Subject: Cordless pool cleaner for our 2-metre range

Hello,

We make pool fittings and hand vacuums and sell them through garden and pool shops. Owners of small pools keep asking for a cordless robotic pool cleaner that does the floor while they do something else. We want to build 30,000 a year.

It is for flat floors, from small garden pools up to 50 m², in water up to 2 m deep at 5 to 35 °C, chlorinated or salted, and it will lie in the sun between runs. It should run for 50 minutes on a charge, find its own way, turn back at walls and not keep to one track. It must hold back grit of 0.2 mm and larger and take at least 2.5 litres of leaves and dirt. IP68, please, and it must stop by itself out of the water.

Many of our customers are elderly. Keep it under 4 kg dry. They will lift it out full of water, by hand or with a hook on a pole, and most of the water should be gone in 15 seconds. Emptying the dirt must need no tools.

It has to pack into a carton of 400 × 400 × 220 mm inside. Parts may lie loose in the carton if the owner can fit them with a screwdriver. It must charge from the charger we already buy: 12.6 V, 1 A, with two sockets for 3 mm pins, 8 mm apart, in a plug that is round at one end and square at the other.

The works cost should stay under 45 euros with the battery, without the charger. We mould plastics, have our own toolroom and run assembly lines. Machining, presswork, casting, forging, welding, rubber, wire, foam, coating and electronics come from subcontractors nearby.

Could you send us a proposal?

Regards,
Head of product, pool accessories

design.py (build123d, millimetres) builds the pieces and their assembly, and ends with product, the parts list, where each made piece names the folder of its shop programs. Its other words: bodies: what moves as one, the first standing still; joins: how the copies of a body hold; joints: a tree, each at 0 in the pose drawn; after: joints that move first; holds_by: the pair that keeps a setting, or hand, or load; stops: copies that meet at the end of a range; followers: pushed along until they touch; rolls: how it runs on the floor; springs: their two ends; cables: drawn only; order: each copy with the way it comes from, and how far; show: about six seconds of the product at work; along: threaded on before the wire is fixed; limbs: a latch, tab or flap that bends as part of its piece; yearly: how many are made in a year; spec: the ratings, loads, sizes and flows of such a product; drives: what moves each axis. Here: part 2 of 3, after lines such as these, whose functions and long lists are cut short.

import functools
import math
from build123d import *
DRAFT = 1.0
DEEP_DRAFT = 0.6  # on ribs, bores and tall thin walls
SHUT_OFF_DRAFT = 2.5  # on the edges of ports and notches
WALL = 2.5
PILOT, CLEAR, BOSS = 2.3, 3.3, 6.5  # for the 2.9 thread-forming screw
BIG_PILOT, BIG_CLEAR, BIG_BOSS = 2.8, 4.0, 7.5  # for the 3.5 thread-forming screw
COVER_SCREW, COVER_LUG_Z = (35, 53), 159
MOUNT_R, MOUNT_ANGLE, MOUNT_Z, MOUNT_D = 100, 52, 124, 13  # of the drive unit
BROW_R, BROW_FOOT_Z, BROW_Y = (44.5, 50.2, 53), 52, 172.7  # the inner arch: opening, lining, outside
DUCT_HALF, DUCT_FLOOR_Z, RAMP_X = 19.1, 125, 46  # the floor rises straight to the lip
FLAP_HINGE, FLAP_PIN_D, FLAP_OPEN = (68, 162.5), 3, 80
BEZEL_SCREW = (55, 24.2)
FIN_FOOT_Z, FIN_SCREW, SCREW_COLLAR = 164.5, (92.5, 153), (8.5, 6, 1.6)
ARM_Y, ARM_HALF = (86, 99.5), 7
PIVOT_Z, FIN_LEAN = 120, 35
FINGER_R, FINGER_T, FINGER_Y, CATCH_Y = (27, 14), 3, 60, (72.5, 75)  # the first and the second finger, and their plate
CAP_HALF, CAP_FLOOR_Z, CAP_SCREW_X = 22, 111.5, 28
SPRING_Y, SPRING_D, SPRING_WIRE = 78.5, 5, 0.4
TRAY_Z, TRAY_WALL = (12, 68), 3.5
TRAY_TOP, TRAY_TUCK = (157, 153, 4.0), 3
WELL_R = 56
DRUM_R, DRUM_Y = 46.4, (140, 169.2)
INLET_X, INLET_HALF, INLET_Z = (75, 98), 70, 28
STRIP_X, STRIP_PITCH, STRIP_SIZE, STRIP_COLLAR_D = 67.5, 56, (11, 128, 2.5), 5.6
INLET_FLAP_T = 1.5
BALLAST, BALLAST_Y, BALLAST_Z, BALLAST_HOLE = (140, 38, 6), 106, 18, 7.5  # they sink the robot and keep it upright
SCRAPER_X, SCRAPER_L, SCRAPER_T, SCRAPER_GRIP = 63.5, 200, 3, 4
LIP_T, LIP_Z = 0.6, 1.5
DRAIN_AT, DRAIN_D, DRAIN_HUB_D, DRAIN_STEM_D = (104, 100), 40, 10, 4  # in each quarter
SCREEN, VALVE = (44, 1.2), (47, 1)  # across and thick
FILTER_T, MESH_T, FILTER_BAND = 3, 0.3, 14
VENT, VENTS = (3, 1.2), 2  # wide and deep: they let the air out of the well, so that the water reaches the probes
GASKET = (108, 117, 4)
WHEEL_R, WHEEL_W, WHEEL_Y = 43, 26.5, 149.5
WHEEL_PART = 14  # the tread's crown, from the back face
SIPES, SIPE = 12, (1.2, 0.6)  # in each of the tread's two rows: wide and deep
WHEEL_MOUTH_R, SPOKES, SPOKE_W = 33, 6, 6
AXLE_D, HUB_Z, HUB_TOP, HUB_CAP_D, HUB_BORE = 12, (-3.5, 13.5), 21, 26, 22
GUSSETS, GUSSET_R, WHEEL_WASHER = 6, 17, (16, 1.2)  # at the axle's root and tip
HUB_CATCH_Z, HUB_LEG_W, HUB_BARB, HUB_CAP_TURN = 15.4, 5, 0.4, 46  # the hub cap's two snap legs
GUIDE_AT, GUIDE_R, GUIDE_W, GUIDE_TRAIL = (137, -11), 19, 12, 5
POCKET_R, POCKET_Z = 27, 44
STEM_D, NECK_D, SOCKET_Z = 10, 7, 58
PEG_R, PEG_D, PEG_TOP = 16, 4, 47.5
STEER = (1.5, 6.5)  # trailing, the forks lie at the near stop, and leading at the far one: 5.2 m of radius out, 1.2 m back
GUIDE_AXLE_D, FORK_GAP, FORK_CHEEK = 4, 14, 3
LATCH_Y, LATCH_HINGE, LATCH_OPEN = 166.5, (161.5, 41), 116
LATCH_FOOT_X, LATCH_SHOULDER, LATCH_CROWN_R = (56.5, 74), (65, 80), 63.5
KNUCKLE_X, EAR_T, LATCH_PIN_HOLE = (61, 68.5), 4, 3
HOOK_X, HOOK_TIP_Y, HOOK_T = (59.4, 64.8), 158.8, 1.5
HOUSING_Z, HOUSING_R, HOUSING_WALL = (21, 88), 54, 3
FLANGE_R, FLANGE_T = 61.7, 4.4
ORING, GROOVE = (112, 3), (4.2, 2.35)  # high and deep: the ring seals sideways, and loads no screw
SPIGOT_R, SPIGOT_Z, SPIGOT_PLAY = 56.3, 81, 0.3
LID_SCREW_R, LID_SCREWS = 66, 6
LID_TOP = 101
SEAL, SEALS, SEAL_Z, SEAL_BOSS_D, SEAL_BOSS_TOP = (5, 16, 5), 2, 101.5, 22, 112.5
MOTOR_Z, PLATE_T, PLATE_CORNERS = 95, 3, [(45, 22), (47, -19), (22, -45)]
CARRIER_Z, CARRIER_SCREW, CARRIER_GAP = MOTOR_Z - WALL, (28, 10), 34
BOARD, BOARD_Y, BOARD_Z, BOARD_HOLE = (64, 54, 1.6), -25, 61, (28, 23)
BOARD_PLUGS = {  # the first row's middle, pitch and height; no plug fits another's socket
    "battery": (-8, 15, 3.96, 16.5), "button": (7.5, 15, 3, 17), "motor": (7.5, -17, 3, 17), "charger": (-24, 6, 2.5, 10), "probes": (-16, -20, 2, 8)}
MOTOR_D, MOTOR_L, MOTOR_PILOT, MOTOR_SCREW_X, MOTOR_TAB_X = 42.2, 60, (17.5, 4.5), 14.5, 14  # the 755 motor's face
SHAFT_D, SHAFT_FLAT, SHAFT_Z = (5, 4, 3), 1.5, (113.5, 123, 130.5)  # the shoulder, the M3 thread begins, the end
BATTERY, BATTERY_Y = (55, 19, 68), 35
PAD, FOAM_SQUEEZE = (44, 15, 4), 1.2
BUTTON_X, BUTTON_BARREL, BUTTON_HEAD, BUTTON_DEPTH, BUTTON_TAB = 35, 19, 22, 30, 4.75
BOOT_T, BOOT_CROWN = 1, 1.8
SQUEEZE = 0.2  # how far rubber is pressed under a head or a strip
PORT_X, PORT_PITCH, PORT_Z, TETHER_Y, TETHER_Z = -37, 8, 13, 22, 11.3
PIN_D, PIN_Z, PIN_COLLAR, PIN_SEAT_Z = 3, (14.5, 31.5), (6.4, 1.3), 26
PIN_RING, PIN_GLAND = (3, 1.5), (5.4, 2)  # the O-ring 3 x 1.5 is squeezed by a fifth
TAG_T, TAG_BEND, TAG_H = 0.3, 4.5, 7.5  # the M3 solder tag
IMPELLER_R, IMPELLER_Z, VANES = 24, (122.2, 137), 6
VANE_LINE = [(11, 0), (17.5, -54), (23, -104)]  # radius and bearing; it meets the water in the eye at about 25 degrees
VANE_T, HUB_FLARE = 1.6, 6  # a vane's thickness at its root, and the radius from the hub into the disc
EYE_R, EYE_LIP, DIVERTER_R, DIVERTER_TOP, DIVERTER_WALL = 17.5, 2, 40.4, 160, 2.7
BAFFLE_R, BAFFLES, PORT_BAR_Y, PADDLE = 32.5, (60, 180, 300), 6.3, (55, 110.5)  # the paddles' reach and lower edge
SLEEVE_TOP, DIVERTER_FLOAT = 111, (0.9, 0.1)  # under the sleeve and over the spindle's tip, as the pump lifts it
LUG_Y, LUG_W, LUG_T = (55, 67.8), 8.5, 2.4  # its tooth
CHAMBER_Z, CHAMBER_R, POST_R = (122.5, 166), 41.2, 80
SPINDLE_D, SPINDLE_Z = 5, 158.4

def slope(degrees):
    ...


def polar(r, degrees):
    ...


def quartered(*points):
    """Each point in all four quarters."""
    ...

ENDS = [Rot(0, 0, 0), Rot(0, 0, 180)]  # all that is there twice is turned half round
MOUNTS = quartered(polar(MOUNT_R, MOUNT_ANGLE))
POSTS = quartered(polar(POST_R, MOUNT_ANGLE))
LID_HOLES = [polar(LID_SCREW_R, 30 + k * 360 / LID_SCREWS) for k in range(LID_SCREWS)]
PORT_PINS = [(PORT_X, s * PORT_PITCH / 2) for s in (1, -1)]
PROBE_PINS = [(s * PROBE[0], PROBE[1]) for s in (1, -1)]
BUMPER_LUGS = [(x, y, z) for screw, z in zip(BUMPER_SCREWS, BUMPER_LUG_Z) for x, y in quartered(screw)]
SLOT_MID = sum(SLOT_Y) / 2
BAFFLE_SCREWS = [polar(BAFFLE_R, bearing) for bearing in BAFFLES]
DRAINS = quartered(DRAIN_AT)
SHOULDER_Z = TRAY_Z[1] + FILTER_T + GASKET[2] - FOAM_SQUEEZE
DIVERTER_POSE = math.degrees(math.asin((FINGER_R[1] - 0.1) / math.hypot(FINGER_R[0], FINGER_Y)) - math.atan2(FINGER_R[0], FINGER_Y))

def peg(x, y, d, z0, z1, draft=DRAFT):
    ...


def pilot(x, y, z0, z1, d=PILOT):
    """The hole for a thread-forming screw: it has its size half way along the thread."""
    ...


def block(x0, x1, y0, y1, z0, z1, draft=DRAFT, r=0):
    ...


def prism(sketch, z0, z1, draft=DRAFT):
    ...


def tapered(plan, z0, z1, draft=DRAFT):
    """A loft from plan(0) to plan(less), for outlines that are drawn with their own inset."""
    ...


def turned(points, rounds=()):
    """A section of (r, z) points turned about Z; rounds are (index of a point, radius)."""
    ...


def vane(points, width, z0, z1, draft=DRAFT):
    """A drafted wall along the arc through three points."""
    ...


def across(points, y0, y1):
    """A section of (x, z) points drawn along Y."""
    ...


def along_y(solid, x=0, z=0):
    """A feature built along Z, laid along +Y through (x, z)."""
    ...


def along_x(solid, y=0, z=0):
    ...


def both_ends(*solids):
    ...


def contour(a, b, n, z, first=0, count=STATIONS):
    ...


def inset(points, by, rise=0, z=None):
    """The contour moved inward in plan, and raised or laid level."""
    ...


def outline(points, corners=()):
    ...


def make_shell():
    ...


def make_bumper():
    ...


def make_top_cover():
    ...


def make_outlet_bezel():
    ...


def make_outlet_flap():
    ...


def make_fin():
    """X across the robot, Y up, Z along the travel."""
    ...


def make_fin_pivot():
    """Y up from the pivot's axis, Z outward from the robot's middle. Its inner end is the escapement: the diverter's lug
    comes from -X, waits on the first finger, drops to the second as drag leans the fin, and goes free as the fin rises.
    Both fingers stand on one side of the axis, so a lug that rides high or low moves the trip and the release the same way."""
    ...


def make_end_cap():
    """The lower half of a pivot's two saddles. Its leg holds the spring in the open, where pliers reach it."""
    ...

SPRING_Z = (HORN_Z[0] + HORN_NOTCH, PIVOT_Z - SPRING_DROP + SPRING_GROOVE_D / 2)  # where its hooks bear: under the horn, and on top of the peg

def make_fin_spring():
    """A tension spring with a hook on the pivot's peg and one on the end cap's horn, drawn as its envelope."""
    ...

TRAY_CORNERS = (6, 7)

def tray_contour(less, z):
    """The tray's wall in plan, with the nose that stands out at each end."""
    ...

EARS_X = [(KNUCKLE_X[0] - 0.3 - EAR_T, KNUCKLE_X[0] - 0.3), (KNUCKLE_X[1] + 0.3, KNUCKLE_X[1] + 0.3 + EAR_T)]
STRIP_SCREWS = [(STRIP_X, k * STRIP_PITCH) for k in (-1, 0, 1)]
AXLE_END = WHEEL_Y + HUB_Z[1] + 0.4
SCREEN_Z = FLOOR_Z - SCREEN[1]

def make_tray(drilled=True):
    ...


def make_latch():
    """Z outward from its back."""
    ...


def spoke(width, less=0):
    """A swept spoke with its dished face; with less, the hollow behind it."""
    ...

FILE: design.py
def cap_windows():
    """Two openings through a wheel's web, whose ceilings the hub cap's barbs catch under."""
    r, half = HUB_BORE / 2, HUB_LEG_W / 2 + 0.7
    return both_ends(Rot(0, 0, HUB_CAP_TURN) * block(r - 1.7, r + 1.1, -half, half, HUB_Z[1] - WALL - 0.5, HUB_CATCH_Z, SHUT_OFF_DRAFT))


def make_side_wheel():
    """Z outward from its back face."""
    r, w, crown, mouth = WHEEL_R, WHEEL_W, WHEEL_PART, WHEEL_MOUTH_R
    bore, cup, (heel, seat) = AXLE_D / 2 + 0.15, HUB_BORE / 2, HUB_Z
    with BuildPart() as wheel:
        add(turned([(r - 0.6, 0), (r, crown), (r - 0.7, w), (mouth + 0.2, w), (mouth - 0.05, seat), (cup + 1, seat), (cup + 1, seat - WALL), (mouth + 2.45, seat - WALL), (mouth + 2.7, w - WALL), (r - 3.3, w - WALL), (r - 3.1, 0)], [(0, 1.5), (2, 4.5), (3, 1), (9, 2)]))
        add(turned([(bore + 0.18, heel + 0.5), (bore + 0.7, heel), (bore + 2.5, heel), (bore + 2.8, seat - WALL), (cup + 2.6, seat - WALL), (cup + 2.45, HUB_TOP), (cup - 1, HUB_TOP), (cup - 1, seat), (bore, seat)]))
        arm, hollow = spoke(SPOKE_W + 0.3), spoke(2.4, 2.2)
        with PolarLocations(0, SPOKES):
            add(arm)
            add(hollow, mode=Mode.SUBTRACT)  # cored from behind
        add(peg(0, 0, HUB_BORE, HUB_TOP, seat, 0.55), mode=Mode.SUBTRACT)
        add(cap_windows(), mode=Mode.SUBTRACT)
        for row, edge in enumerate((-1, w + 1)):
            with PolarLocations(0, SIPES, row * 180 / SIPES):
                add(block(r - SIPE[1], r + 2, -SIPE[0] / 2, SIPE[0] / 2, crown, edge, -2), mode=Mode.SUBTRACT)
    return wheel.part


def make_hub_cap():
    r, skirt, catch, half = HUB_CAP_D / 2, HUB_BORE / 2 - 0.15, HUB_CATCH_Z - HUB_TOP, HUB_LEG_W / 2
    barb = HUB_BORE / 2 + HUB_BARB - 0.05
    with BuildPart() as cap:
        add(turned([(0, 2.4), (r - 4, 2.2), (r - 0.1, 1.8), (r, 0), (skirt, 0), (skirt, -2.4), (skirt - 0.5, -3), (skirt - 1.5, -3), (skirt - 1.7, 0.3), (0, 0.6)], [(1, 20), (2, 1)]))
        add(block(-r, r, -half - 1.5, half + 1.5, 0, -4, -DRAFT), mode=Mode.SUBTRACT)
        leg = turned([(skirt - 1.1, 0.5), (skirt, 0.5), (skirt, catch), (barb, catch - 0.2), (barb, catch - 0.6), (skirt - 0.3, catch - 1.7), (skirt - 0.9, catch - 1.7)])
        add((leg & block(-r, r, -half, half, 0.5, catch - 2)).solids())
    return cap.part


FORK_TOP = (POCKET_Z - 4, POCKET_Z - 1)


def fork_cheek(less=0):
    under, top, r = FORK_TOP[0] + less, FORK_TOP[1] - less, 10 - less
    tail, nose = less - PEG_R - PEG_D, PEG_R - 2 - less
    with BuildSketch() as cheek:
        with BuildLine():
            Polyline((GUIDE_TRAIL - r, GUIDE_R), (-r, under), (tail, under), (tail, top), (nose, top), (GUIDE_TRAIL + r, GUIDE_R))
            ThreePointArc((GUIDE_TRAIL + r, GUIDE_R), (GUIDE_TRAIL, GUIDE_R - r + 1), (GUIDE_TRAIL - r, GUIDE_R))
        make_face()
    return cheek.sketch


def make_guide_fork():
    """On the stem's axis, from the floor; the wheel stands toward +X, the peg toward -X."""
    (under, top), gap, groove = FORK_TOP, FORK_GAP / 2, SOCKET_Z + 0.3
    with BuildPart() as fork:
        add([Plane.XZ * tapered(fork_cheek, 0, side * (gap + FORK_CHEEK), DEEP_DRAFT) for side in (1, -1)])
        add(block(-30, 30, -gap, gap, under + 0.3, 0, -DEEP_DRAFT), mode=Mode.SUBTRACT)
        stem = [(0, top - 1), (7, top - 1), (7, POCKET_Z), (STEM_D / 2, POCKET_Z), (STEM_D / 2, SOCKET_Z - WALL - 1), (NECK_D / 2, SOCKET_Z - WALL - 0.5), (NECK_D / 2, groove)]
        add(turned([*stem, (2.5, groove), (2.5, groove + 0.9), (NECK_D / 2, groove + 0.9), (NECK_D / 2, groove + 2.3), (2.7, groove + 3.1), (0, groove + 3.1)]))
        add(peg(-PEG_R, 0, PEG_D, top - 1, PEG_TOP, 0))
        add([peg(0, 0, 5.4, under - 1, SOCKET_Z - 6), peg(0, 0, 2, SOCKET_Z - 7, groove + 1.2, 0)], mode=Mode.SUBTRACT)
        add([along_y(peg(0, 0, GUIDE_AXLE_D, -15, 15, 0), GUIDE_TRAIL, GUIDE_R)], mode=Mode.SUBTRACT)
    return fork.part


def make_guide_wheel():
    r, half, bore = GUIDE_R, GUIDE_W / 2, GUIDE_AXLE_D / 2 + 0.1
    side = [(r - 0.5, half), (r - 3.3, half), (r - 3.5, 1.2), (bore + 2.4, 1.2), (bore + 2.2, FORK_GAP / 2 - 0.2), (bore + 0.08, FORK_GAP / 2 - 0.2)]
    with BuildPart() as wheel:
        add(turned([(r, 0), *side, (bore, 0), *((x, -z) for x, z in side[::-1])], [(1, 2), (13, 2)]))
    return wheel.part


def knurled_pin(hole, length, knurl, head):
    """The section of a headed pin, from its tip up: it slips through its holes, and the knurl under its head bites in the last."""
    shank, land, r = hole / 2 - 0.05, hole / 2 + 0.03, head / 2
    return [(0, 0), (shank - 0.4, 0), (shank, 0.8), (shank, length - knurl - 0.4), (land, length - knurl), (land, length), (r, length), (r, length + 0.7), (r - 1, length + 1.3), (0, length + 1.4)]


AXLE_L, LATCH_PIN_L = FORK_GAP + 2 * FORK_CHEEK, EARS_X[1][1] - EARS_X[0][0]
GUIDE_AXLE = knurled_pin(GUIDE_AXLE_D, AXLE_L, FORK_CHEEK - 0.4, 8)
LATCH_PIN = knurled_pin(LATCH_PIN_HOLE, LATCH_PIN_L, EAR_T - 0.5, 5)


def make_latch_pin():
    with BuildPart() as pin:
        add(turned(LATCH_PIN))
    return pin.part


def make_guide_axle():
    with BuildPart() as axle:
        add(turned(GUIDE_AXLE))
    return axle.part


# Inside the tray


def make_inlet_flap():
    """It lies on an inlet's rim, and the suction bends it up beside the strip."""
    root, tip, half = STRIP_X - STRIP_SIZE[0] / 2, INLET_X[1] + 4, INLET_HALF + 4
    with BuildPart() as flap:
        with BuildSketch() as plan:
            with Locations(((root + tip) / 2, 0)):
                Rectangle(tip - root, 2 * half)
            fillet(plan.vertices().group_by(Axis.X)[-1], 13)
            with Locations(*STRIP_SCREWS):
                Circle(STRIP_COLLAR_D / 2 + 0.1, mode=Mode.SUBTRACT)
        extrude(amount=INLET_FLAP_T)
        add(block(INLET_X[0] + 4, tip - 1.5, 1.5 - half, half - 1.5, INLET_FLAP_T, INLET_FLAP_T + 2, 3, r=10.5))
        add(block(INLET_X[0] + 5.6, tip - 3.1, 3.1 - half, half - 3.1, INLET_FLAP_T, INLET_FLAP_T + 3, -3, r=8.9), mode=Mode.SUBTRACT)
        with GridLocations(0, 26, 1, 5):
            add(block(INLET_X[0] + 5, tip - 2.5, -0.8, 0.8, INLET_FLAP_T, INLET_FLAP_T + 2, 3))
    return flap.part


def make_flap_strip():
    """Its collars stand on the tray's bosses, and set how far the flap is squeezed."""
    width, length, thickness = STRIP_SIZE
    with BuildPart() as strip:
        add(block(-width / 2, width / 2, -length / 2, length / 2, thickness, 0, r=2))
        with GridLocations(0, STRIP_PITCH, 1, len(STRIP_SCREWS)):
            add(peg(0, 0, STRIP_COLLAR_D, 0, SQUEEZE - INLET_FLAP_T))
            add(peg(0, 0, CLEAR + 0.15, -INLET_FLAP_T, thickness), mode=Mode.SUBTRACT)
    return strip.part


BALLAST_CORNER = 4


def make_ballast_plate():
    with BuildPart() as plate:
        with BuildSketch():
            RectangleRounded(*BALLAST[:2], BALLAST_CORNER)
            Circle(BALLAST_HOLE / 2, mode=Mode.SUBTRACT)
        extrude(amount=BALLAST[2])
    return plate.part


SCRAPER_SPINE = [(0, SCRAPER_GRIP), (-0.2, 3), (0.4, 3), (-0.2, 1.6), (0.4, 1.6), (-0.3, 0)]  # beyond the groove's wall, below its floor
SCRAPER_SIDE = [(LIP_T / 2, LIP_Z), (LIP_T / 2, TRAY_Z[0] - SCRAPER_GRIP - 0.5), *((SCRAPER_T / 2 + x, TRAY_Z[0] - z) for x, z in SCRAPER_SPINE)]
SCRAPER_SECTION = [*SCRAPER_SIDE, *((-x, z) for x, z in SCRAPER_SIDE[::-1])]


def make_scraper():
    """Its barbed spine is squeezed into the tray's groove; its lip runs clear of the floor, and folds over a step of 2.5 with less than 1 N."""
    with BuildPart() as scraper:
        with BuildSketch(Plane.XZ):
            Polygon(*SCRAPER_SECTION, align=None)
        extrude(amount=SCRAPER_L / 2, both=True)
    return scraper.part


def make_drain_valve():
    """An umbrella under the floor, at its seat: the suction draws it shut, and the water's weight folds it down as the robot is lifted.
    It is pulled in by its tail, until its bead holds the screen."""
    r, t, stem, bead = VALVE[0] / 2, VALVE[1], DRAIN_STEM_D / 2 + 0.1, TRAY_WALL
    with BuildPart() as valve:
        add(turned([(0, -t - 1), (DRAIN_HUB_D / 2 - 1, -t - 1), (DRAIN_HUB_D / 2 + 1, -t), (r, -t), (r, SQUEEZE), (r - 1.5, SQUEEZE), (r - 2.5, 0), (stem, 0),
                    (stem, bead), (stem + 0.7, bead), (stem + 0.7, bead + 0.8), (1.2, bead + 3.5), (1, bead + 9), (0, bead + 9)]))
    return valve.part


FILTER_RING = (HOUSING_R + 1.2, HOUSING_R + 11)


def filter_plan(less, edge=None):
    """The filter's outline, notched round the wheels' drums and the drive housing."""
    half = math.sqrt((DRUM_R + TRAY_WALL + 0.6) ** 2 - (TRAY_Z[1] - WHEEL_R) ** 2) + less
    with BuildSketch() as plan:
        add(edge or outline(inset(contour(*TRAY_TOP, 0), less)))
        with Locations(*((0, side * (DRUM_Y[0] - TRAY_WALL - less + 30)) for side in (1, -1))):
            RectangleRounded(2 * half, 60, 0.5 + less, mode=Mode.SUBTRACT)
        Circle(FILTER_RING[0] + less * (FILTER_RING[1] - FILTER_RING[0]) / FILTER_BAND, mode=Mode.SUBTRACT)
    return plan.sketch


def make_filter_mesh():
    with BuildPart() as mesh:
        extrude(filter_plan(5), MESH_T)
    return mesh.part


def make_filter_frame():
    with BuildPart() as frame:
        extrude(filter_plan(0, Pos(0, 0, -TRAY_Z[1]) * outline(tray_contour(0, TRAY_Z[1]), TRAY_CORNERS)), FILTER_T, dir=(0, 0, 1))
        with BuildSketch():
            add(filter_plan(FILTER_BAND))
            with PolarLocations(0, 4, 22.5, 180):
                Rectangle(400, 8, mode=Mode.SUBTRACT)
        extrude(amount=FILTER_T, mode=Mode.SUBTRACT)
        extrude(Pos(0, 0, FILTER_T - MESH_T) * filter_plan(5), MESH_T, dir=(0, 0, 1), mode=Mode.SUBTRACT)  # the mesh is moulded in here
        lip = WELL_R + TRAY_WALL + 0.4
        add(turned([(lip, 0), (lip + 0.6, -3), (lip + 1.8, -3), (lip + 2, 0)]))  # centres it on the well
        with PolarLocations(0, VENTS):
            add(block(HOUSING_R, lip + 3, -VENT[0] / 2, VENT[0] / 2, VENT[1], -4, -SHUT_OFF_DRAFT), mode=Mode.SUBTRACT)
    return frame.part


def make_filter_gasket():
    """It is stretched on under the housing's shoulder, presses the filter on to the well's rim, and shuts the gap round the housing."""
    with BuildPart() as gasket:
        with BuildSketch():
            Circle(GASKET[1] / 2)
            Circle(GASKET[0] / 2, mode=Mode.SUBTRACT)
        extrude(amount=GASKET[2])
    return gasket.part


# The sealed drive unit

INNER_FLOOR = HOUSING_Z[0] + HOUSING_WALL
LID_UNDER = LID_TOP - HOUSING_WALL
GROOVE_R = SPIGOT_R + GROOVE[1]
PINS = PORT_PINS + PROBE_PINS


def port_plan(grow=0):
    """The charging socket: one end round and one square, so that the plug goes in one way."""
    r, reach = 4.5 + grow, PORT_PITCH / 2
    with BuildSketch() as plan:
        with BuildLine():
            Polyline((PORT_X + r, reach), (PORT_X + r, -reach - r), (PORT_X - r, -reach - r), (PORT_X - r, reach))
            ThreePointArc((PORT_X - r, reach), (PORT_X, reach + r), (PORT_X + r, reach))
        make_face()
    return plan.sketch


def make_drive_housing():
    (bottom, top), r, wall, guide = HOUSING_Z, HOUSING_R, HOUSING_WALL, SPIGOT_R + SPIGOT_PLAY
    lean, under, ledge, (long, thick, _) = (SHOULDER_Z - bottom) * slope(DEEP_DRAFT), top - FLANGE_T, top - GROOVE[0], BATTERY
    outside = [(r, bottom), (r + lean, SHOULDER_Z), (guide + wall - 0.1, SHOULDER_Z), (guide + wall, ledge - wall), (FLANGE_R - 0.1, ledge - wall), (FLANGE_R, top)]
    mouth = [(GROOVE_R + 0.4, top), (GROOVE_R + 0.02, top - 1), (GROOVE_R - 0.02, ledge), (guide + 0.08, ledge), (guide, SHOULDER_Z + wall)]
    with BuildPart() as housing:
        add(turned([(0, bottom), *outside, *mouth, (r + lean - wall, SHOULDER_Z + wall), (r - wall, INNER_FLOOR), (0, INNER_FLOOR)], [(1, 4.5), (13, 1.5)]))
        with PolarLocations(0, LID_SCREWS, 30):
            add(block(GROOVE_R + 1, LID_SCREW_R + 4.6, -4.6, 4.6, top, under, r=4))
        for side in (1, -1):  # the battery's cradle
            end, front, back = side * (long / 2 + 0.2), BATTERY_Y - thick / 2 - 0.2, BATTERY_Y + thick / 2 + 0.2
            add(block(end, end + side * 2.3, BATTERY_Y - 6, BATTERY_Y + 2, INNER_FLOOR, INNER_FLOOR + 22, DEEP_DRAFT))
            add(block(side * 13, side * 23, front - 2.3, front, INNER_FLOOR, INNER_FLOOR + 22, DEEP_DRAFT))
            add(block(side * 11, side * 13.2, back, r - 2.8, INNER_FLOOR, INNER_FLOOR + 22, DEEP_DRAFT))
        add([peg(x, y, PIN_GLAND[0] + 3.6, INNER_FLOOR, PIN_SEAT_Z) for x, y in PINS])
        add([tapered(lambda less: port_plan(1.9 - less), bottom, PORT_Z), peg(PORT_X, -TETHER_Y, BOSS, bottom, TETHER_Z)])
        add(tapered(lambda less: port_plan(-less), PORT_Z, bottom), mode=Mode.SUBTRACT)
        add([peg(x, y, d, bottom, z, 0) for x, y in PINS for d, z in ((PIN_GLAND[0], bottom + PIN_GLAND[1]), (PIN_D + 0.2, PIN_SEAT_Z))], mode=Mode.SUBTRACT)
        holes = [peg(x, y, BIG_CLEAR, top, under - 1) for x, y in LID_HOLES]
        add([*holes, peg(BUTTON_X, 0, BUTTON_BARREL + 0.2, bottom - 1, INNER_FLOOR + 1, 0), pilot(PORT_X, -TETHER_Y, TETHER_Z, bottom + 0.5)], mode=Mode.SUBTRACT)
    return housing.part


def make_drive_lid():
    face, wall, (_, seal_d, _) = HOUSING_Z[1], HOUSING_WALL, SEAL
    r, pilot_r, pocket, web, boss_top = SPIGOT_R, MOTOR_PILOT[0] / 2 + 0.05, MOTOR_Z + MOTOR_PILOT[1] + 0.3, SHAFT_D[0] / 2 + 1.5, LID_UNDER + 10.5
    with BuildPart() as lid:
        spigot = [(r - wall, LID_UNDER), (r - wall + 0.3, SPIGOT_Z), (r - 0.7, SPIGOT_Z), (r - 0.04, SPIGOT_Z + 1.8), (r + 0.02, face)]
        flange = [(FLANGE_R, face), (FLANGE_R - 0.1, face + wall), (r + 0.2, face + wall), (r, LID_TOP)]
        boss = [(SEAL_BOSS_D / 2, LID_TOP), (SEAL_BOSS_D / 2 - 0.12, SEAL_BOSS_TOP - 0.6), (SEAL_BOSS_D / 2 - 0.6, SEAL_BOSS_TOP), (seal_d / 2 + 0.5, SEAL_BOSS_TOP)]
        seat = [(seal_d / 2 - 0.03, SEAL_BOSS_TOP - 1), (seal_d / 2 - 0.03, SEAL_Z), (web, SEAL_Z), (web, pocket), (pilot_r, pocket), (pilot_r, LID_UNDER + 0.4)]
        add(turned([(pilot_r + 0.4, LID_UNDER), *spigot, *flange, *boss, *seat], [(1, 1.5), (9, 4)]))  # its pocket centres the motor on the seals
        add([block(-PAD[0] / 2, PAD[0] / 2, BATTERY_Y + y - 1, BATTERY_Y + y + 1, LID_UNDER, INNER_FLOOR + BATTERY[2] + PAD[2] - FOAM_SQUEEZE) for y in (-4, 4)])  # press on the battery's pad
        add([peg(x, y, BIG_BOSS, LID_TOP, boss_top) for x, y in quartered(CARRIER_SCREW)])
        with PolarLocations(0, LID_SCREWS, 30):
            add([block(r - 1, LID_SCREW_R + 4.6, -4.6, 4.6, face, face + wall, r=4), peg(LID_SCREW_R, 0, BIG_BOSS + 0.4, face + wall, face + 10.5)])
            add(block(r - 1, LID_SCREW_R - 2, -1, 1, face + wall, face + 8.5))
        with Locations(*(Rot(0, 0, math.degrees(math.atan2(y, x))) for x, y in MOUNTS)):
            add([block(r - 1, MOUNT_R, -6, 6, face, face + wall), peg(MOUNT_R, 0, MOUNT_D, face, MOUNT_Z), peg(POST_R, 0, 8.4, face + wall, CHAMBER_Z[0])])
            add(block(r - 1, MOUNT_R - 3, -1.1, 1.1, face + wall, LID_TOP - 3, DEEP_DRAFT))
        add([peg(x, y, 8.6, face, MOUNT_Z - wall) for x, y in MOUNTS] + [peg(x, y, 4, face, CHAMBER_Z[0] - 9, DEEP_DRAFT) for x, y in POSTS], mode=Mode.SUBTRACT)
        holes = [peg(x, y, BIG_CLEAR, MOUNT_Z - 5, MOUNT_Z + 1, 0) for x, y in MOUNTS] + [pilot(x, y, CHAMBER_Z[0], CHAMBER_Z[0] - 10) for x, y in POSTS]
        holes += [pilot(x, y, face, face + 11, BIG_PILOT) for x, y in LID_HOLES] + [pilot(x, y, LID_UNDER, boss_top - 1.8, BIG_PILOT) for x, y in quartered(CARRIER_SCREW)]
        add(holes, mode=Mode.SUBTRACT)
    return lid.part


CARRIER_WALL_Y = BOARD_Y + 5.6
BOARD_SCREWS = quartered(BOARD_HOLE)
PLATE_OUTLINE = [*PLATE_CORNERS, *((-x, y) for x, y in PLATE_CORNERS[::-1])][::-1]
PLATE_HOLES = [(0, 0, MOTOR_PILOT[0] + 0.2), *((x, y, BIG_CLEAR) for x, y in quartered(CARRIER_SCREW))]
PLATE_ROUND, MOTOR_SCREW_HOLE, MOTOR_SCREW_SINK = 5, 4.5, 9.2


def make_motor_plate():
    """It leads the motor's 10 W of heat through the lid to the water. The heat paste between them is left out."""
    sink = (MOTOR_SCREW_SINK - MOTOR_SCREW_HOLE) / 2
    with BuildPart() as plate:
        with BuildSketch() as plan:
            Polygon(*PLATE_OUTLINE, align=None)
            fillet(plan.vertices(), PLATE_ROUND)
        extrude(amount=PLATE_T)
        add([peg(x, y, d, 0, PLATE_T, 0) for x, y, d in PLATE_HOLES], mode=Mode.SUBTRACT)
        with GridLocations(2 * MOTOR_SCREW_X, 0, 2, 1):
            add([peg(0, 0, MOTOR_SCREW_HOLE, 0, PLATE_T, 0), peg(0, 0, MOTOR_SCREW_SINK, PLATE_T, PLATE_T - sink, 45)], mode=Mode.SUBTRACT)
    return plate.part


def make_carrier():
    """It hangs the board under the motor's plate, by a leg at each side of the motor."""
    top, half, gap, low, back = MOTOR_Z, BOARD[0] / 2 + 1, CARRIER_GAP / 2, BOARD_Z - BOARD[1] / 2, CARRIER_WALL_Y
    leg = along_x(prism(Face(Wire.make_polygon([(back, CARRIER_Z), (back, low), (back + 2.2, low), (back + 2.9, CARRIER_Z)])), -half, half, 0))
    with BuildPart() as carrier:
        add([block(-half, half, back, CARRIER_SCREW[1] + 5, CARRIER_Z, top, 0), block(1 - gap, gap - 1, BOARD_Y - 1, back, CARRIER_Z, top, 0)])
        add([leg & block(side * gap, side * half, -30, 0, CARRIER_Z, low, DEEP_DRAFT) for side in (1, -1)])
        add([along_y(peg(x, -BOARD_Z - z, BOSS, back, BOARD_Y)) for x, z in BOARD_SCREWS])
        add([along_y(peg(x, -BOARD_Z - z, PILOT, BOARD_Y, back + 4, 0)) for x, z in BOARD_SCREWS], mode=Mode.SUBTRACT)
        holes = [(0, 0, MOTOR_D + 0.8), *((x, y, BIG_CLEAR) for x, y in quartered(CARRIER_SCREW))]
        add([peg(x, y, d, CARRIER_Z - 1, top + 1, 0) for x, y, d in holes], mode=Mode.SUBTRACT)
    return carrier.part


def make_control_board():
    with BuildPart() as board:
        with BuildSketch():
            Rectangle(*BOARD[:2])
            with Locations(*BOARD_SCREWS):
                Circle(1.6, mode=Mode.SUBTRACT)
        extrude(amount=BOARD[2])
    return board.part


def contact_pin(thread=PIN_D):
    """Its section, from the end of the thread down to the contact's tip; the collar's seat is at 0."""
    (tip, end), (collar, thick), r = (HOUSING_Z[0] - z for z in PIN_Z), PIN_COLLAR, PIN_D / 2
    shank = HOUSING_Z[0] - PIN_SEAT_Z + 1.5
    return [(0, end), (thread / 2 - 0.3, end), (thread / 2, end + 0.3), (thread / 2, shank - 0.3), (r, shank), (r, 0), (collar / 2, 0), (collar / 2, thick), (r, thick), (r, tip - 0.8), (r - 0.4, tip), (0, tip)]


def make_contact_pin():
    """Two take the charger's plug, two feel the water. An M3 nut draws the collar over an O-ring, and clamps the lead's tag."""
    with BuildPart() as pin:
        add(turned(contact_pin()))
    return pin.part


def make_port_plug():
    with BuildPart() as plug:
        with BuildSketch(Plane.XY.offset(PORT_Z)):
            add(port_plan(2.2))
            with Locations((PORT_X, -TETHER_Y / 2)):
                Rectangle(4, TETHER_Y)
            with Locations((PORT_X, PORT_PITCH + 3)):
                RectangleRounded(7, 8, 2.5)  # for the fingernail
            with Locations((PORT_X, -TETHER_Y)):
                Circle(5.5)
                Circle(BOSS / 2 + 0.1, mode=Mode.SUBTRACT)
        extrude(amount=-1.5)
        stem = [(0.05, 0), (0.05, 2), (0.5, 3), (0, 4.5), (-0.2, 6.2)]  # its bead seals in the socket
        add(Solid.make_loft([Pos(0, 0, PORT_Z + z) * port_plan(grow).wire() for grow, z in stem], ruled=True))
        add([peg(x, y, PIN_D + 0.6, HOUSING_Z[0], PORT_Z + 0.8) for x, y in PORT_PINS], mode=Mode.SUBTRACT)
    return plug.part


def make_button_boot():
    """It is stretched over the button's head, and its flange is the gasket under it. The button's lamp shines through it.
    Its crown bears on the head's rim, and 0.3 bar bend it in by less than 1 of the button's 2.5."""
    r, neck = 0.97 * BUTTON_HEAD / 2, BUTTON_BARREL / 2
    with BuildPart() as boot:
        add(turned([(neck, -BOOT_T), (r + BOOT_T, -BOOT_T), (r + BOOT_T, 2.4 + BOOT_CROWN), (0, 2.4 + BOOT_CROWN), (0, 2.4), (r, 2.4), (r, 0), (neck, 0)], [(2, 1.4), (5, 0.4)]))
    return boot.part


def make_battery_pad():
    with BuildPart() as pad:
        with BuildSketch():
            RectangleRounded(*PAD[:2], 3)
        extrude(amount=PAD[2])
    return pad.part


# The pump

IMPELLER_FOOT, IMPELLER_SEAT = SHAFT_Z[0] + 1, SHAFT_Z[1] + 2  # on the slinger, and under the nut


def make_impeller():
    """Open radial wheel; it turns anticlockwise, seen from above. Over the eye each vane's leading edge is raked back and bevelled."""
    low, high = IMPELLER_Z
    line = [Vector(polar(*point)) for point in VANE_LINE]
    chord, tail, root = line[1] - line[0], Edge.make_three_point_arc(*line) % 1, high + 0.5
    with BuildPart() as blade:
        add(vane(line, VANE_T, root, low, DEEP_DRAFT))
        add(Plane(line[2], x_dir=tail) * block(-0.1, 3, -2, 2, root, low, -DEEP_DRAFT), mode=Mode.SUBTRACT)  # drafts its end
        with BuildSketch(Plane(line[0], x_dir=chord, z_dir=chord.cross(Vector(0, 0, 1)))):
            Polygon((-2, root), (-2, low), (chord.length, low), (0, root), align=None)
        extrude(amount=5, both=True, mode=Mode.SUBTRACT)
        add(turned([(0, low), (line[1].length + 0.1, low), (line[0].length + 0.3, root), (0, root)]), mode=Mode.SUBTRACT)  # the bevel leaves a land
    with BuildPart() as impeller:
        hub = [(0, IMPELLER_FOOT), (4.8, IMPELLER_FOOT), (5.2, low - 1.5), (7.3, IMPELLER_SEAT), (7.6, high)]
        well = [(5.5, high + WALL), (5.2, IMPELLER_SEAT), (0, IMPELLER_SEAT)]  # for the nut
        add(turned([*hub, (IMPELLER_R - 0.05, high), (IMPELLER_R, high + WALL), *well], [(4, HUB_FLARE), (7, HUB_FLARE + WALL)]))
        with PolarLocations(0, VANES):
            add(blade.part)
        key = SHAFT_Z[1] + 0.4
        bore = peg(0, 0, SHAFT_D[1] + 0.04, key, IMPELLER_FOOT, -DEEP_DRAFT) & block(-5, SHAFT_FLAT + 0.03, -5, 5, key, IMPELLER_FOOT, -DEEP_DRAFT)
        add([bore, peg(0, 0, SHAFT_D[2] + 0.06, key, IMPELLER_SEAT, 0)], mode=Mode.SUBTRACT)  # keyed by the shaft's flat
    return impeller.part


DIVERTER_FLOOR = (PIVOT_Z - LUG_T / 2, PIVOT_Z + LUG_T / 2)
DIVERTER_LEAN = (DIVERTER_TOP - DIVERTER_FLOOR[1]) * slope(DEEP_DRAFT)


def diverter_port():
    return block(25, 50, -DUCT_HALF + 0.5, DUCT_HALF - 0.5, DUCT_FLOOR_Z, DIVERTER_TOP, -DEEP_DRAFT)

def make_diverter():
    """The casing that turns round the impeller: the eye with its rounded lip below, one port toward +X, and the lug for the fin's catch.
    The swirl drives it by its baffles and the port's bars; the paddles under it keep its half turn slow."""
    (under, floor), top, r, sleeve = DIVERTER_FLOOR, DIVERTER_TOP, DIVERTER_R, SEAL_BOSS_D / 2 + 0.25
    inner, lean, (reach, low), foot = r - DIVERTER_WALL, DIVERTER_LEAN, PADDLE, LID_TOP + DIVERTER_FLOAT[0]
    with BuildPart() as diverter:
        add(turned([(EYE_R, under), (r, under), (r - lean, top), (inner + lean, top), (inner, floor), (EYE_R, floor)], [(0, EYE_LIP), (4, 1.5)]))
        add(turned([(sleeve + 0.1, foot), (sleeve + 1.9, foot), (sleeve + 2.1, SLEEVE_TOP), (sleeve, SLEEVE_TOP)]))
        stay = [(EYE_R + 0.2, floor - 0.2), (sleeve + 2.3, SLEEVE_TOP - 0.3), (sleeve + 1, SLEEVE_TOP - 0.3), (sleeve + 1, LID_TOP + 4), (EYE_R + 3, low)]
        with PolarLocations(0, 4, 45):
            add(across([*stay, (reach - 0.2, low), (reach, under), (inner, under), (inner, under + 0.5)], -2, 2) & block(0, 60, -1.1, 1.1, floor, LID_TOP))
        add(diverter_port(), mode=Mode.SUBTRACT)
        add([block(32, r - 1.3, side * PORT_BAR_Y - 1.3, side * PORT_BAR_Y + 1.3, floor - 1, top, DEEP_DRAFT) for side in (1, -1)])  # they also keep a finger out
        with Locations(*(Rot(0, 0, bearing) for bearing in BAFFLES)):
            add([peg(BAFFLE_R, 0, BOSS + 0.8, floor - 1, top, DEEP_DRAFT), block(BAFFLE_R, r - 1, -1.3, 1.3, floor - 1, top, DEEP_DRAFT)])
            add([peg(BAFFLE_R, 0, 4, under, top - 10, DEEP_DRAFT), pilot(BAFFLE_R, 0, top, top - 11)], mode=Mode.SUBTRACT)
        (root, tip), face, back = LUG_Y, FINGER_R[1], FINGER_R[1] + LUG_W
        with BuildSketch(Plane.XY.offset(under)):
            Polygon(polar(r - 1, 45), (back, root), (back, tip), (face, tip), (face, root), polar(r - 1, 80), align=None)
        extrude(amount=LUG_T)
    return diverter.part


DIVERTER_CAP_Z = DIVERTER_TOP + LUG_T


def make_diverter_cap():
    """It shuts the diverter, so that the pressure on it is balanced, and is its upper bearing on the chamber's spindle."""
    low, face, rim = DIVERTER_TOP, DIVERTER_CAP_Z, CHAMBER_Z[1] - 0.8
    r, spigot, bore, seat = DIVERTER_R - DIVERTER_LEAN, DIVERTER_R - DIVERTER_WALL + DIVERTER_LEAN - 0.15, SPINDLE_D / 2 + 0.2, SPINDLE_Z - DIVERTER_FLOAT[1]
    with BuildPart() as cap:
        add(turned([(spigot - 1.6, low), (spigot - 1.5, low - 1.5), (spigot - 0.4, low - 1.5), (spigot, low - 1), (spigot, low)]))
        add([diverter_port(), *(peg(x, y, 2 * BOSS + 1, low, low - 2, 0) for x, y in BAFFLE_SCREWS)], mode=Mode.SUBTRACT)
        hub = [(5, face), (4.9, rim), (bore + 0.5, rim), (bore + 0.07, rim - 0.5), (bore, seat), (0, seat), (0, seat - 2), (4.9, seat - 2), (5, low)]
        add(turned([(r, low), (r - 0.1, rim), (r - 2, rim), (r - 2.1, face), *hub]))
        add([peg(x, y, CLEAR, low - 1, face + 1, 0) for x, y in BAFFLE_SCREWS], mode=Mode.SUBTRACT)
    return cap.part


CHAMBER_ROOF = 2


def make_pump_chamber():
    (low, high), r, (screw_x, screw_y) = CHAMBER_Z, CHAMBER_R, BEZEL_SCREW
    lean, top = (high - low) * slope(DEEP_DRAFT), high + CHAMBER_ROOF
    with BuildPart() as chamber:
        add(turned([(r + 0.5, low), (r + WALL, low), (r + WALL - lean - 0.15, top), (0, top), (0, high), (r - lean, high), (r, low + 1)]))
        add([block(side * 20, side * 60, -DUCT_HALF, DUCT_HALF, high, low - 1, -SHUT_OFF_DRAFT) for side in (1, -1)], mode=Mode.SUBTRACT)
        with BuildSketch(Plane.XY.offset(high)):  # the ducts' roofs
            Rectangle(2 * FLAP_HINGE[0], 2 * DUCT_HALF - 0.2)
            for side in (1, -1):
                with Locations((side * screw_x, 0)):
                    RectangleRounded(13, 2 * (screw_y + 4), 4)
                with Locations((side * (screw_x + FLAP_HINGE[0]) / 2, 0)):
                    Rectangle(FLAP_HINGE[0] - screw_x, 2 * (DUCT_HALF + WALL + 0.5))
            with Locations(*quartered(BEZEL_SCREW)):
                Circle(CLEAR / 2, mode=Mode.SUBTRACT)
        extrude(amount=CHAMBER_ROOF)
        add(turned([(0, high), (0, SPINDLE_Z), (1.5, SPINDLE_Z), (SPINDLE_D / 2 - 0.07, SPINDLE_Z + 1), (SPINDLE_D / 2, high)]))  # the diverter's spindle
        with Locations(*(Rot(0, 0, math.degrees(math.atan2(y, x))) for x, y in POSTS)):
            add(block(r + 1, POST_R + 4.5, -4.5, 4.5, low, low + WALL, r=1))
            add(across([(r + 1, low + 1), (POST_R - 5, low + 1), (POST_R - 5, low + 4), (r + 1, low + 16)], -2, 2) & block(0, POST_R + 10, -1, 1, low, high))
        add([peg(x, y, CLEAR, low - 1, low + 4, 0) for x, y in POSTS], mode=Mode.SUBTRACT)
    return chamber.part


# Bought parts


def make_motor():
    r, bore, boss, high = MOTOR_D / 2, SHAFT_D[0] / 2 + 0.02, MOTOR_PILOT[0] / 2, MOTOR_PILOT[1]
    with BuildPart() as motor:
        add(turned([(bore, high), (boss, high), (boss, 0), (r, 0), (r, 7 - MOTOR_L), (r - 0.5, 7 - MOTOR_L), (r - 0.5, -MOTOR_L), (boss, -MOTOR_L), (boss, -MOTOR_L - 3), (0, -MOTOR_L - 3), (0, -MOTOR_L), (bore, -MOTOR_L)], [(3, 0.9)]))
        add([block(s * MOTOR_TAB_X - 0.2, s * MOTOR_TAB_X + 0.2, -1.8, 1.8, -MOTOR_L, -MOTOR_L - 6, 0) for s in (1, -1)])
        add([peg(s * MOTOR_SCREW_X, 0, 4, 0, -6, 0) for s in (1, -1)], mode=Mode.SUBTRACT)
    return motor.part


def make_motor_shaft():
    (shoulder, thread, end), (body, seat, tip) = (z - MOTOR_Z for z in SHAFT_Z), (d / 2 for d in SHAFT_D)
    with BuildPart() as shaft:
        add(turned([(0, 0.1 - MOTOR_L), (body, 0.1 - MOTOR_L), (body, shoulder), (seat, shoulder), (seat, thread - 0.4), (tip, thread), (tip, end - 0.3), (tip - 0.3, end), (0, end)]))
        add(block(SHAFT_FLAT + 0.01, 5, -4, 4, IMPELLER_FOOT - MOTOR_Z, end + 1, 0), mode=Mode.SUBTRACT)
    return shaft.part


def make_shaft_seal():
    """Its lip and spring face the water, at +Z. Two are stacked, and the grease between them is left out."""
    r, h, w = SEAL[0] / 2, (SEAL[1] - SEAL[0]) / 2, SEAL[2]
    ring = [(0.93, 0), (1, 0.1), (1, 0.9), (0.93, 1), (0.76, 1), (0.72, 0.95), (0.72, 0.28)]
    lip = [(0.3, 0.28), (0.25, 0.42), (0.36, 0.6), (0.36, 0.88), (0.3, 0.95), (0.23, 0.95), (-0.02, 0.72), (0.205, 0.28), (0.22, 0)]
    with BuildPart() as seal:
        add(turned([*((r + a * h, b * w) for a, b in ring), *((r + a * w, b * w) for a, b in lip)]))
    return seal.part


def make_o_ring(bore, cord):
    with BuildPart() as ring:
        Torus((bore + cord) / 2, cord / 2)
    return ring.part


def make_drain_screen():
    """Wire cloth between a rim and an eyelet, drawn as a closed sheet."""
    r, t, eye = SCREEN[0] / 2, SCREEN[1], DRAIN_STEM_D / 2 + 0.1
    with BuildPart() as screen:
        add(turned([(eye, 0), (r, 0), (r, t), (r - 2, t), (r - 2, MESH_T), (eye + 2, MESH_T), (eye + 2, t), (eye, t)]))
    return screen.part


def make_solder_tag():
    with BuildPart() as tag:
        add([peg(0, 0, 5.5, 0, TAG_T, 0), block(0, TAG_BEND, -1.5, 1.5, 0, TAG_T, 0), block(TAG_BEND - TAG_T / 2, TAG_BEND + TAG_T / 2, -1.5, 1.5, 0, TAG_H, 0)])
        add([peg(0, 0, 3.2, 0, TAG_T, 0), along_x(peg(0, 0, 1.4, TAG_BEND - 1, TAG_BEND + 1, 0), 0, TAG_H - 1.5)], mode=Mode.SUBTRACT)
    return tag.part


def make_battery():
    with BuildPart() as pack:
        with BuildSketch():
            RectangleRounded(*BATTERY[:2], 9)
        extrude(amount=BATTERY[2])
    return pack.part


def make_button_body():
    with BuildPart() as body:
        head, barrel = BUTTON_HEAD / 2, BUTTON_BARREL / 2
        add(turned([(0, -3.1), (7.35, -3.1), (7.35, 2), (head - 0.8, 2), (head, 1.2), (head, 0), (barrel, 0), (barrel, -16), (barrel - 1, -16), (barrel - 1, -BUTTON_DEPTH), (0, -BUTTON_DEPTH)]))
        add([block(x - 0.25, x + 0.25, y - 1.4, y + 1.4, -BUTTON_DEPTH, -BUTTON_DEPTH - 7, 0) for x, y in (polar(BUTTON_TAB, 90 * k) for k in range(4))])  # the switch's along X, the lamp's along Y
    return body.part


def make_button():
    with BuildPart() as button:
        add(turned([(0, -0.5), (7.25, -0.5), (7.25, 2.3), (0, 2.3)], [(2, 0.25)]))
    return button.part


def make_nut(flats, bore, height):
    with BuildPart() as nut:
        with BuildSketch():
            RegularPolygon(flats / 2, 6, major_radius=False)
            Circle(bore / 2, mode=Mode.SUBTRACT)
        extrude(amount=height)
    return nut.part


def make_lock_nut():
    with BuildPart() as nut:
        add([make_nut(5.5, 3, 2.4), turned([(1.5, 2.4), (2.6, 2.4), (2.2, 4), (1.5, 4)])])
    return nut.part


def make_screw(d, length, head, high, point):
    """Pan head with a cross recess."""
    with BuildPart() as screw:
        add(turned([(0, -length), (d / 2 - point / 2, -length), (d / 2, point - length), (d / 2, 0), (head / 2, 0), (head / 2, 0.55 * high), (head / 3, high), (0, high)]))
        with BuildSketch(Plane.XY.offset(high)):
            Rectangle(head / 2, 0.7)
            Rectangle(0.7, head / 2)
        extrude(amount=-high / 2, mode=Mode.SUBTRACT)
    return screw.part


def make_motor_screw():
    with BuildPart() as screw:
        add(turned([(0, -8), (1.6, -8), (2, -7.6), (2, -2.48), (4.48, 0), (0, 0)]))
        with BuildSketch():
            RegularPolygon(1.25, 6, major_radius=False)
        extrude(amount=-1.5, mode=Mode.SUBTRACT)
    return screw.part


def make_washer(d, thick):
    with BuildPart() as washer:
        add(turned([(2.15, 0), (d / 2, 0), (d / 2, thick), (2.15, thick)]))
    return washer.part


def make_stem_clip():
    with BuildPart() as clip:
        with BuildSketch():
            Circle(5.5)
            Circle(2.5, mode=Mode.SUBTRACT)
            Polygon((0, -1.6), (6, -3.6), (6, 3.6), (0, 1.6), align=None, mode=Mode.SUBTRACT)
        extrude(amount=0.7)
    return clip.part


# Places

NEAR = Plane.XZ.location  # lays a piece's Z outward on the -Y side
DOWN = Rot(180, 0, 0)
GUIDE = Pos(*GUIDE_AT)
FORKS = [end * GUIDE * Rot(0, 0, turn) for end, turn in zip(ENDS, (180 + STEER[0], -STEER[0]))]  # both wheels stand toward -X, so both trail or both lead
GUIDE_AXES = [fork * Pos(GUIDE_TRAIL, 0, GUIDE_R) * NEAR for fork in FORKS]
TAGS = [Pos(x, y, PIN_SEAT_Z) * Rot(0, 0, turn) for (x, y), turn in zip(PINS, (90, -90, 0, 180))]
BUTTON = Pos(BUTTON_X, 0, HOUSING_Z[0] - BOOT_T + SQUEEZE) * DOWN
STRIP_Z = INLET_Z + INLET_FLAP_T - SQUEEZE
BALLAST_TOP = BALLAST_Z + BALLAST[2]
BOARD_FACE = BOARD_Y - BOARD[2]
HOOK_ROOT_Y, HOOK_Z = BROW_Y - WALL - 0.2, LATCH_SHOULDER[1] - HOOK_T / 2

if __name__ == "__main__":
    screw, big_screw, motor_screw = make_screw(2.9, 9.5, 5.5, 2.4, 2.3), make_screw(3.5, 13, 6.6, 2.9, 2.8), make_motor_screw()
    washer, wheel_washer, latch_pin, stem_clip, lock_nut = make_washer(12, 1), make_washer(*WHEEL_WASHER), make_latch_pin(), make_stem_clip(), make_lock_nut()
    pin, pin_ring, tag, shaft_seal, screen, valve = make_contact_pin(), make_o_ring(*PIN_RING), make_solder_tag(), make_shaft_seal(), make_drain_screen(), make_drain_valve()
    bezel, outlet_flap, pivot, end_cap, spring = make_outlet_bezel(), make_outlet_flap(), make_fin_pivot(), make_end_cap(), make_fin_spring()
    latch, wheel, hub_cap, fork, guide_wheel, guide_axle = make_latch(), make_side_wheel(), make_hub_cap(), make_guide_fork(), make_guide_wheel(), make_guide_axle()
    inlet_flap, strip, ballast, scraper = make_inlet_flap(), make_flap_strip(), make_ballast_plate(), make_scraper()
    assembly = Compound(children=[
        Location() * make_tray(),  # Tray-1
        *[end * Pos(0, 0, INLET_Z) * inlet_flap for end in ENDS],  # Inlet flap
        *[end * Pos(STRIP_X, 0, STRIP_Z) * strip for end in ENDS],  # Flap strip
        *[end * Pos(x, y, STRIP_Z + STRIP_SIZE[2]) * screw for end in ENDS for x, y in STRIP_SCREWS],  # Strip screw
        *[end * Pos(0, BALLAST_Y, BALLAST_Z) * ballast for end in ENDS],  # Ballast plate
        *[end * Pos(0, BALLAST_Y, BALLAST_TOP) * washer for end in ENDS],  # Ballast washer
        *[end * Pos(0, BALLAST_Y, BALLAST_TOP + 1) * screw for end in ENDS],  # Ballast screw
        *[end * Pos(SCRAPER_X, 0, 0) * scraper for end in ENDS],  # Scraper
        *[Pos(x, y, SCREEN_Z) * screen for x, y in DRAINS],  # Drain screen
        *[Pos(x, y, TRAY_Z[0]) * valve for x, y in DRAINS],  # Drain valve
        *[place * fork for place in FORKS],  # Guide fork
        *[axis * guide_wheel for axis in GUIDE_AXES],  # Guide wheel
        *[axis * Pos(0, 0, -AXLE_L / 2) * guide_axle for axis in GUIDE_AXES],  # Guide axle
        *[end * GUIDE * Pos(0, 0, SOCKET_Z + 0.35) * stem_clip for end in ENDS],  # Stem clip
        *[end * Pos(0, -WHEEL_Y, WHEEL_R) * NEAR * wheel for end in ENDS],  # Side wheel
        *[end * Pos(0, -AXLE_END, WHEEL_R) * NEAR * wheel_washer for end in ENDS],  # Wheel washer
        *[end * Pos(0, -AXLE_END - WHEEL_WASHER[1], WHEEL_R) * NEAR * big_screw for end in ENDS],  # Wheel screw
        *[end * Pos(0, -WHEEL_Y - HUB_TOP, WHEEL_R) * NEAR * Rot(0, 0, HUB_CAP_TURN) * hub_cap for end in ENDS],  # Hub cap
        *[end * Pos(0, -LATCH_Y, WHEEL_R) * NEAR * latch for end in ENDS],  # Latch
        *[end * Pos(side * EARS_X[0][0], -LATCH_HINGE[0], LATCH_HINGE[1]) * Rot(0, side * 90, 0) * latch_pin for end in ENDS for side in (1, -1)],  # Latch pin
        Pos(0, 0, TRAY_Z[1]) * make_filter_frame(),  # Filter frame-1
        Pos(0, 0, TRAY_Z[1] + FILTER_T - MESH_T) * make_filter_mesh(),  # Filter mesh-1
        Location() * make_shell(),  # Shell-1
        Location() * make_bumper(),  # Bumper-1
        *[Pos(x, y, z - WALL) * DOWN * screw for x, y, z in BUMPER_LUGS],  # Bumper screw
        Location() * make_top_cover(),  # Top cover-1
        *[Pos(x, y, COVER_LUG_Z - WALL) * DOWN * screw for x, y in quartered(COVER_SCREW)],  # Cover screw
        Plane.YZ.location * make_fin(),  # Fin-1
        *[end * Pos(0, 0, PIVOT_Z) * NEAR * pivot for end in ENDS],  # Fin pivot
        *[end * Pos(-ARM_HALF, -FIN_SCREW[0], FIN_SCREW[1]) * Rot(0, -90, 0) * screw for end in ENDS],  # Fin screw
        *[end * Rot(0, 0, 180) * end_cap for end in ENDS],  # End cap
        *[end * Pos(0, -SPRING_Y, SPRING_Z[0]) * spring for end in ENDS],  # Fin spring
        *[Pos(x, y, PIVOT_Z - WALL) * DOWN * screw for x, y in quartered((CAP_SCREW_X, SLOT_MID))],  # Cap screw
        Location() * make_drive_lid(),  # Drive lid-1
        *[Pos(x, y, MOUNT_Z - HOUSING_WALL) * DOWN * big_screw for x, y in MOUNTS],  # Mount screw
        *[Pos(0, 0, SEAL_Z + k * SEAL[2]) * shaft_seal for k in range(SEALS)],  # Shaft seal
        Location() * make_carrier(),  # Carrier-1
        *[Pos(x, y, CARRIER_Z) * DOWN * big_screw for x, y in quartered(CARRIER_SCREW)],  # Carrier screw
        Pos(0, 0, MOTOR_Z) * make_motor_plate(),  # Motor plate-1
        Pos(0, 0, MOTOR_Z) * make_motor(),  # Pump motor-1
        Pos(0, 0, MOTOR_Z) * make_motor_shaft(),  # Motor shaft-1
        *[end * Pos(MOTOR_SCREW_X, 0, MOTOR_Z + PLATE_T - 0.12) * motor_screw for end in ENDS],  # Motor screw
        Pos(0, BOARD_Y, BOARD_Z) * NEAR * make_control_board(),  # Control board-1
        *[Pos(x, BOARD_FACE, BOARD_Z + z) * NEAR * screw for x, z in BOARD_SCREWS],  # Board screw
        Location() * make_drive_housing(),  # Drive housing-1
        Pos(0, 0, HOUSING_Z[1] - GROOVE[0] + ORING[1] / 2) * make_o_ring(*ORING),  # Housing seal-1
        Pos(0, 0, SHOULDER_Z - GASKET[2]) * make_filter_gasket(),  # Filter gasket-1
        *[Pos(x, y, HOUSING_Z[1] - FLANGE_T) * DOWN * big_screw for x, y in LID_HOLES],  # Housing screw
        Pos(0, BATTERY_Y, INNER_FLOOR) * make_battery(),  # Battery-1
        Pos(0, BATTERY_Y, INNER_FLOOR + BATTERY[2]) * make_battery_pad(),  # Battery pad-1
        BUTTON * make_button_body(),  # Power switch-1
        BUTTON * make_button(),  # Power button-1
        BUTTON * make_button_boot(),  # Button boot-1
        Pos(BUTTON_X, 0, INNER_FLOOR) * make_nut(BUTTON_HEAD, BUTTON_BARREL + 0.08, 3),  # Switch nut-1
        *[Pos(x, y, HOUSING_Z[0]) * DOWN * pin for x, y in PINS],  # Contact pin
        *[Pos(x, y, HOUSING_Z[0] + PIN_GLAND[1] / 2) * pin_ring for x, y in PINS],  # Pin seal
        *[place * tag for place in TAGS],  # Solder tag
        *[Pos(x, y, PIN_SEAT_Z + TAG_T) * lock_nut for x, y in PINS],  # Pin nut
        Location() * make_port_plug(),  # Port plug-1
        Pos(PORT_X, -TETHER_Y, TETHER_Z - 1) * washer,  # Tether washer-1
        Pos(PORT_X, -TETHER_Y, TETHER_Z - 1) * DOWN * screw,  # Tether screw-1
        Pos(0, 0, SHAFT_Z[0]) * washer,  # Slinger-1
        Location() * make_impeller(),  # Impeller-1
        Pos(0, 0, IMPELLER_SEAT) * lock_nut,  # Impeller nut-1
        Rot(0, 0, DIVERTER_POSE) * make_diverter(),  # Diverter-1
        Rot(0, 0, DIVERTER_POSE) * make_diverter_cap(),  # Diverter cap-1
        *[Rot(0, 0, DIVERTER_POSE) * Pos(x, y, DIVERTER_CAP_Z) * screw for x, y in BAFFLE_SCREWS],  # Diverter screw
        Location() * make_pump_chamber(),  # Pump chamber-1
        *[Pos(x, y, CHAMBER_Z[0] + WALL) * screw for x, y in POSTS],  # Chamber screw
        *[end * bezel for end in ENDS],  # Outlet bezel
        *[end * outlet_flap for end in ENDS],  # Outlet flap
        *[Pos(x, y, CHAMBER_Z[1] + CHAMBER_ROOF) * screw for x, y in quartered(BEZEL_SCREW)],  # Bezel screw
    ])

X, Y, Z = [1, 0, 0], [0, 1, 0], [0, 0, 1]
UP, UNDER = Z, [0, 0, -1]
SIDES = ((1, 1), (2, -1))  # the number of a copy, and its sign


def copies(name, count):
    return [f"{name}-{k + 1}" for k in range(count)]


def made(name, material, finish, **more):
    return {name: {"folder": name.lower().replace(" ", "_"), "material": material, "finish": finish, **more}}


def stainless(names, bought, **more):
    return {name: {"bought": bought, "material": "stainless steel 316", "finish": "stainless steel", **more} for name in names}


def put(names, way=None, travel=0):
    return {"put": [names] if isinstance(names, str) else names, **({"from": way, "travel": travel} if way else {})}


def lead(plug, pin, colour, d, *way):
    """A wire from a pin of one of the board's plugs along the given points; pins 3 and 4 stand under 1 and 2."""
    x, z, pitch, high = BOARD_PLUGS[plug]
    row, column = divmod(pin - 1, 2)
    points = [*([x + (column - 0.5) * pitch, BOARD_FACE - y, BOARD_Z + z - row * pitch] for y in (0, high - 2)), *way]
    ways = [[0, -1, 0], [0, -1, 0], *([c - a for a, c in zip(before, after)] for before, after in zip(points[1:], points[3:])), [b - a for a, b in zip(*points[-2:])]]
    return {"d": d, "finish": f"{colour} plastic", "through": [["frame", list(p), list(Vector(w).normalized())] for p, w in zip(points, ways)]}


def down_to(x, y, z):
    """The last stretch of a lead, on to a tab from above."""
    return (x, y, z + 6), (x, y, z)


GREY, DARK, BLUE, BLACK, PALE = "#5a5b61 plastic", "#46464e plastic", "#0a9df2 plastic", "#1c1c1e plastic", "#d9dade plastic"
MOTOR = "brushed DC motor 755, 11.1 V 30 W, 2500 rpm, 0.08 N m, 5 mm stainless shaft, with suppression capacitors"
SWITCH = "panel push button 19 mm, latching, flush, 5 A, lit 12 V, IP68"
MOTOR_TAB_Z, SWITCH_TAB_Z = MOTOR_Z - MOTOR_L - 4.5, HOUSING_Z[0] - BOOT_T + SQUEEZE + BUTTON_DEPTH + 7
TAG_ENDS = [down_to(*(place * Pos(TAG_BEND, 0, TAG_H)).position) for place in TAGS]
STEER_SWING, GUIDE_WAYS = STEER[1] - STEER[0], [list(Plane(axis).z_dir) for axis in GUIDE_AXES]

product = {
    "name": "Cordless robotic pool cleaner",
    "yearly": 30000,
    "pieces": {
        **made("Tray", "ASA", GREY), **made("Bumper", "ASA", GREY), **made("Latch", "ASA", GREY), **made("Latch pin", "stainless steel 316", "stainless steel"),
        **made("Shell", "ASA", "#eeecf0 plastic"), **made("Top cover", "PC", "#505058 plastic"),
        **made("Outlet bezel", "ASA", DARK), **made("Outlet flap", "ASA", BLUE),
        **made("Fin", "PC", "#3f5059 plastic"),
        **made("Fin pivot", "acetal (POM)", GREY), **made("End cap", "ABS", PALE),
        **made("Fin spring", "stainless steel 316", "stainless steel"),
        **made("Side wheel", "PP", BLACK), **made("Hub cap", "ASA", BLUE),
        **made("Guide fork", "acetal (POM)", BLACK), **made("Guide wheel", "acetal (POM)", BLACK), **made("Guide axle", "stainless steel 316", "stainless steel"),
        **made("Inlet flap", "silicone", "black rubber"), **made("Flap strip", "ABS", BLACK), **made("Scraper", "TPE", "black rubber"),
        **made("Ballast plate", "mild steel S235", "black paint"), **made("Drain valve", "silicone", "black rubber"), **made("Filter gasket", "foam", "black foam"),
        **made("Filter frame", "PP", "white plastic"), **made("Filter mesh", "fabric", "#c3ccd8 fabric"),  # woven polyester of 180 micron, drawn as a closed sheet
        **made("Drive housing", "PP-GF30", PALE), **made("Drive lid", "PP-GF30", PALE), **made("Carrier", "ABS", "#8c8f94 plastic"),
        **made("Control board", "FR4", "green plastic"), **made("Contact pin", "stainless steel 316", "stainless steel"),
        **made("Port plug", "silicone", "black rubber"), **made("Button boot", "silicone", "#dfe3e6 rubber"), **made("Battery pad", "foam", "black foam"),
        **made("Impeller", "PP-GF30", DARK), **made("Pump chamber", "ABS", DARK), **made("Motor plate", "aluminium 5052-H32", "aluminium"),
        **made("Diverter", "acetal (POM)", "white plastic"), **made("Diverter cap", "acetal (POM)", "white plastic"),
        "Pump motor": {"bought": MOTOR, "material": "steel", "finish": "zinc steel", "grams": 280,
                       "threads": [{"male": False, "d": 4, "pitch": 0.7, "from": [s * MOTOR_SCREW_X, 0, 0], "to": [s * MOTOR_SCREW_X, 0, -6]} for s in (1, -1)]},
        **stainless(["Motor shaft"], MOTOR, grams=14, threads=[{"male": True, "d": SHAFT_D[2], "pitch": 0.5, "from": [0, 0, SHAFT_Z[1] - MOTOR_Z], "to": [0, 0, SHAFT_Z[2] - MOTOR_Z]}]),
        "Battery": {"bought": "lithium-ion battery pack 3 x 18650, 11.1 V 3.2 Ah, with protection board and thermistor", "finish": "#1560d8 plastic", "grams": 150},
        **stainless(["Power switch"], SWITCH, grams=22, threads=[{"male": True, "d": BUTTON_BARREL, "pitch": 1, "from": [0, 0, 0], "to": [0, 0, -16]}]),
        **stainless(["Power button"], SWITCH, grams=3.6),
        **stainless(["Switch nut"], SWITCH, grams=4.2, threads=[{"male": False, "d": BUTTON_BARREL, "pitch": 1, "from": [0, 0, 0], "to": [0, 0, 3]}]),
        "Shaft seal": {"bought": "rotary shaft seal 5 x 16 x 5, type A, nbr, stainless spring", "material": "rubber NBR", "finish": "black rubber", "grams": 1.9},
        "Housing seal": {"bought": "ORING 112x3", "material": "rubber NBR", "finish": "black rubber"},
        "Pin seal": {"bought": "ORING 3x1.5", "material": "rubber NBR", "finish": "black rubber"},
        "Solder tag": {"bought": "solder tag M3, tail bent up 90 deg", "material": "brass C260", "finish": "tin", "grams": 0.1},
        **stainless(["Drain screen"], "rimmed wire mesh filter disc 44 mm, 180 micron, with 4.2 mm eyelet", grams=2.5),
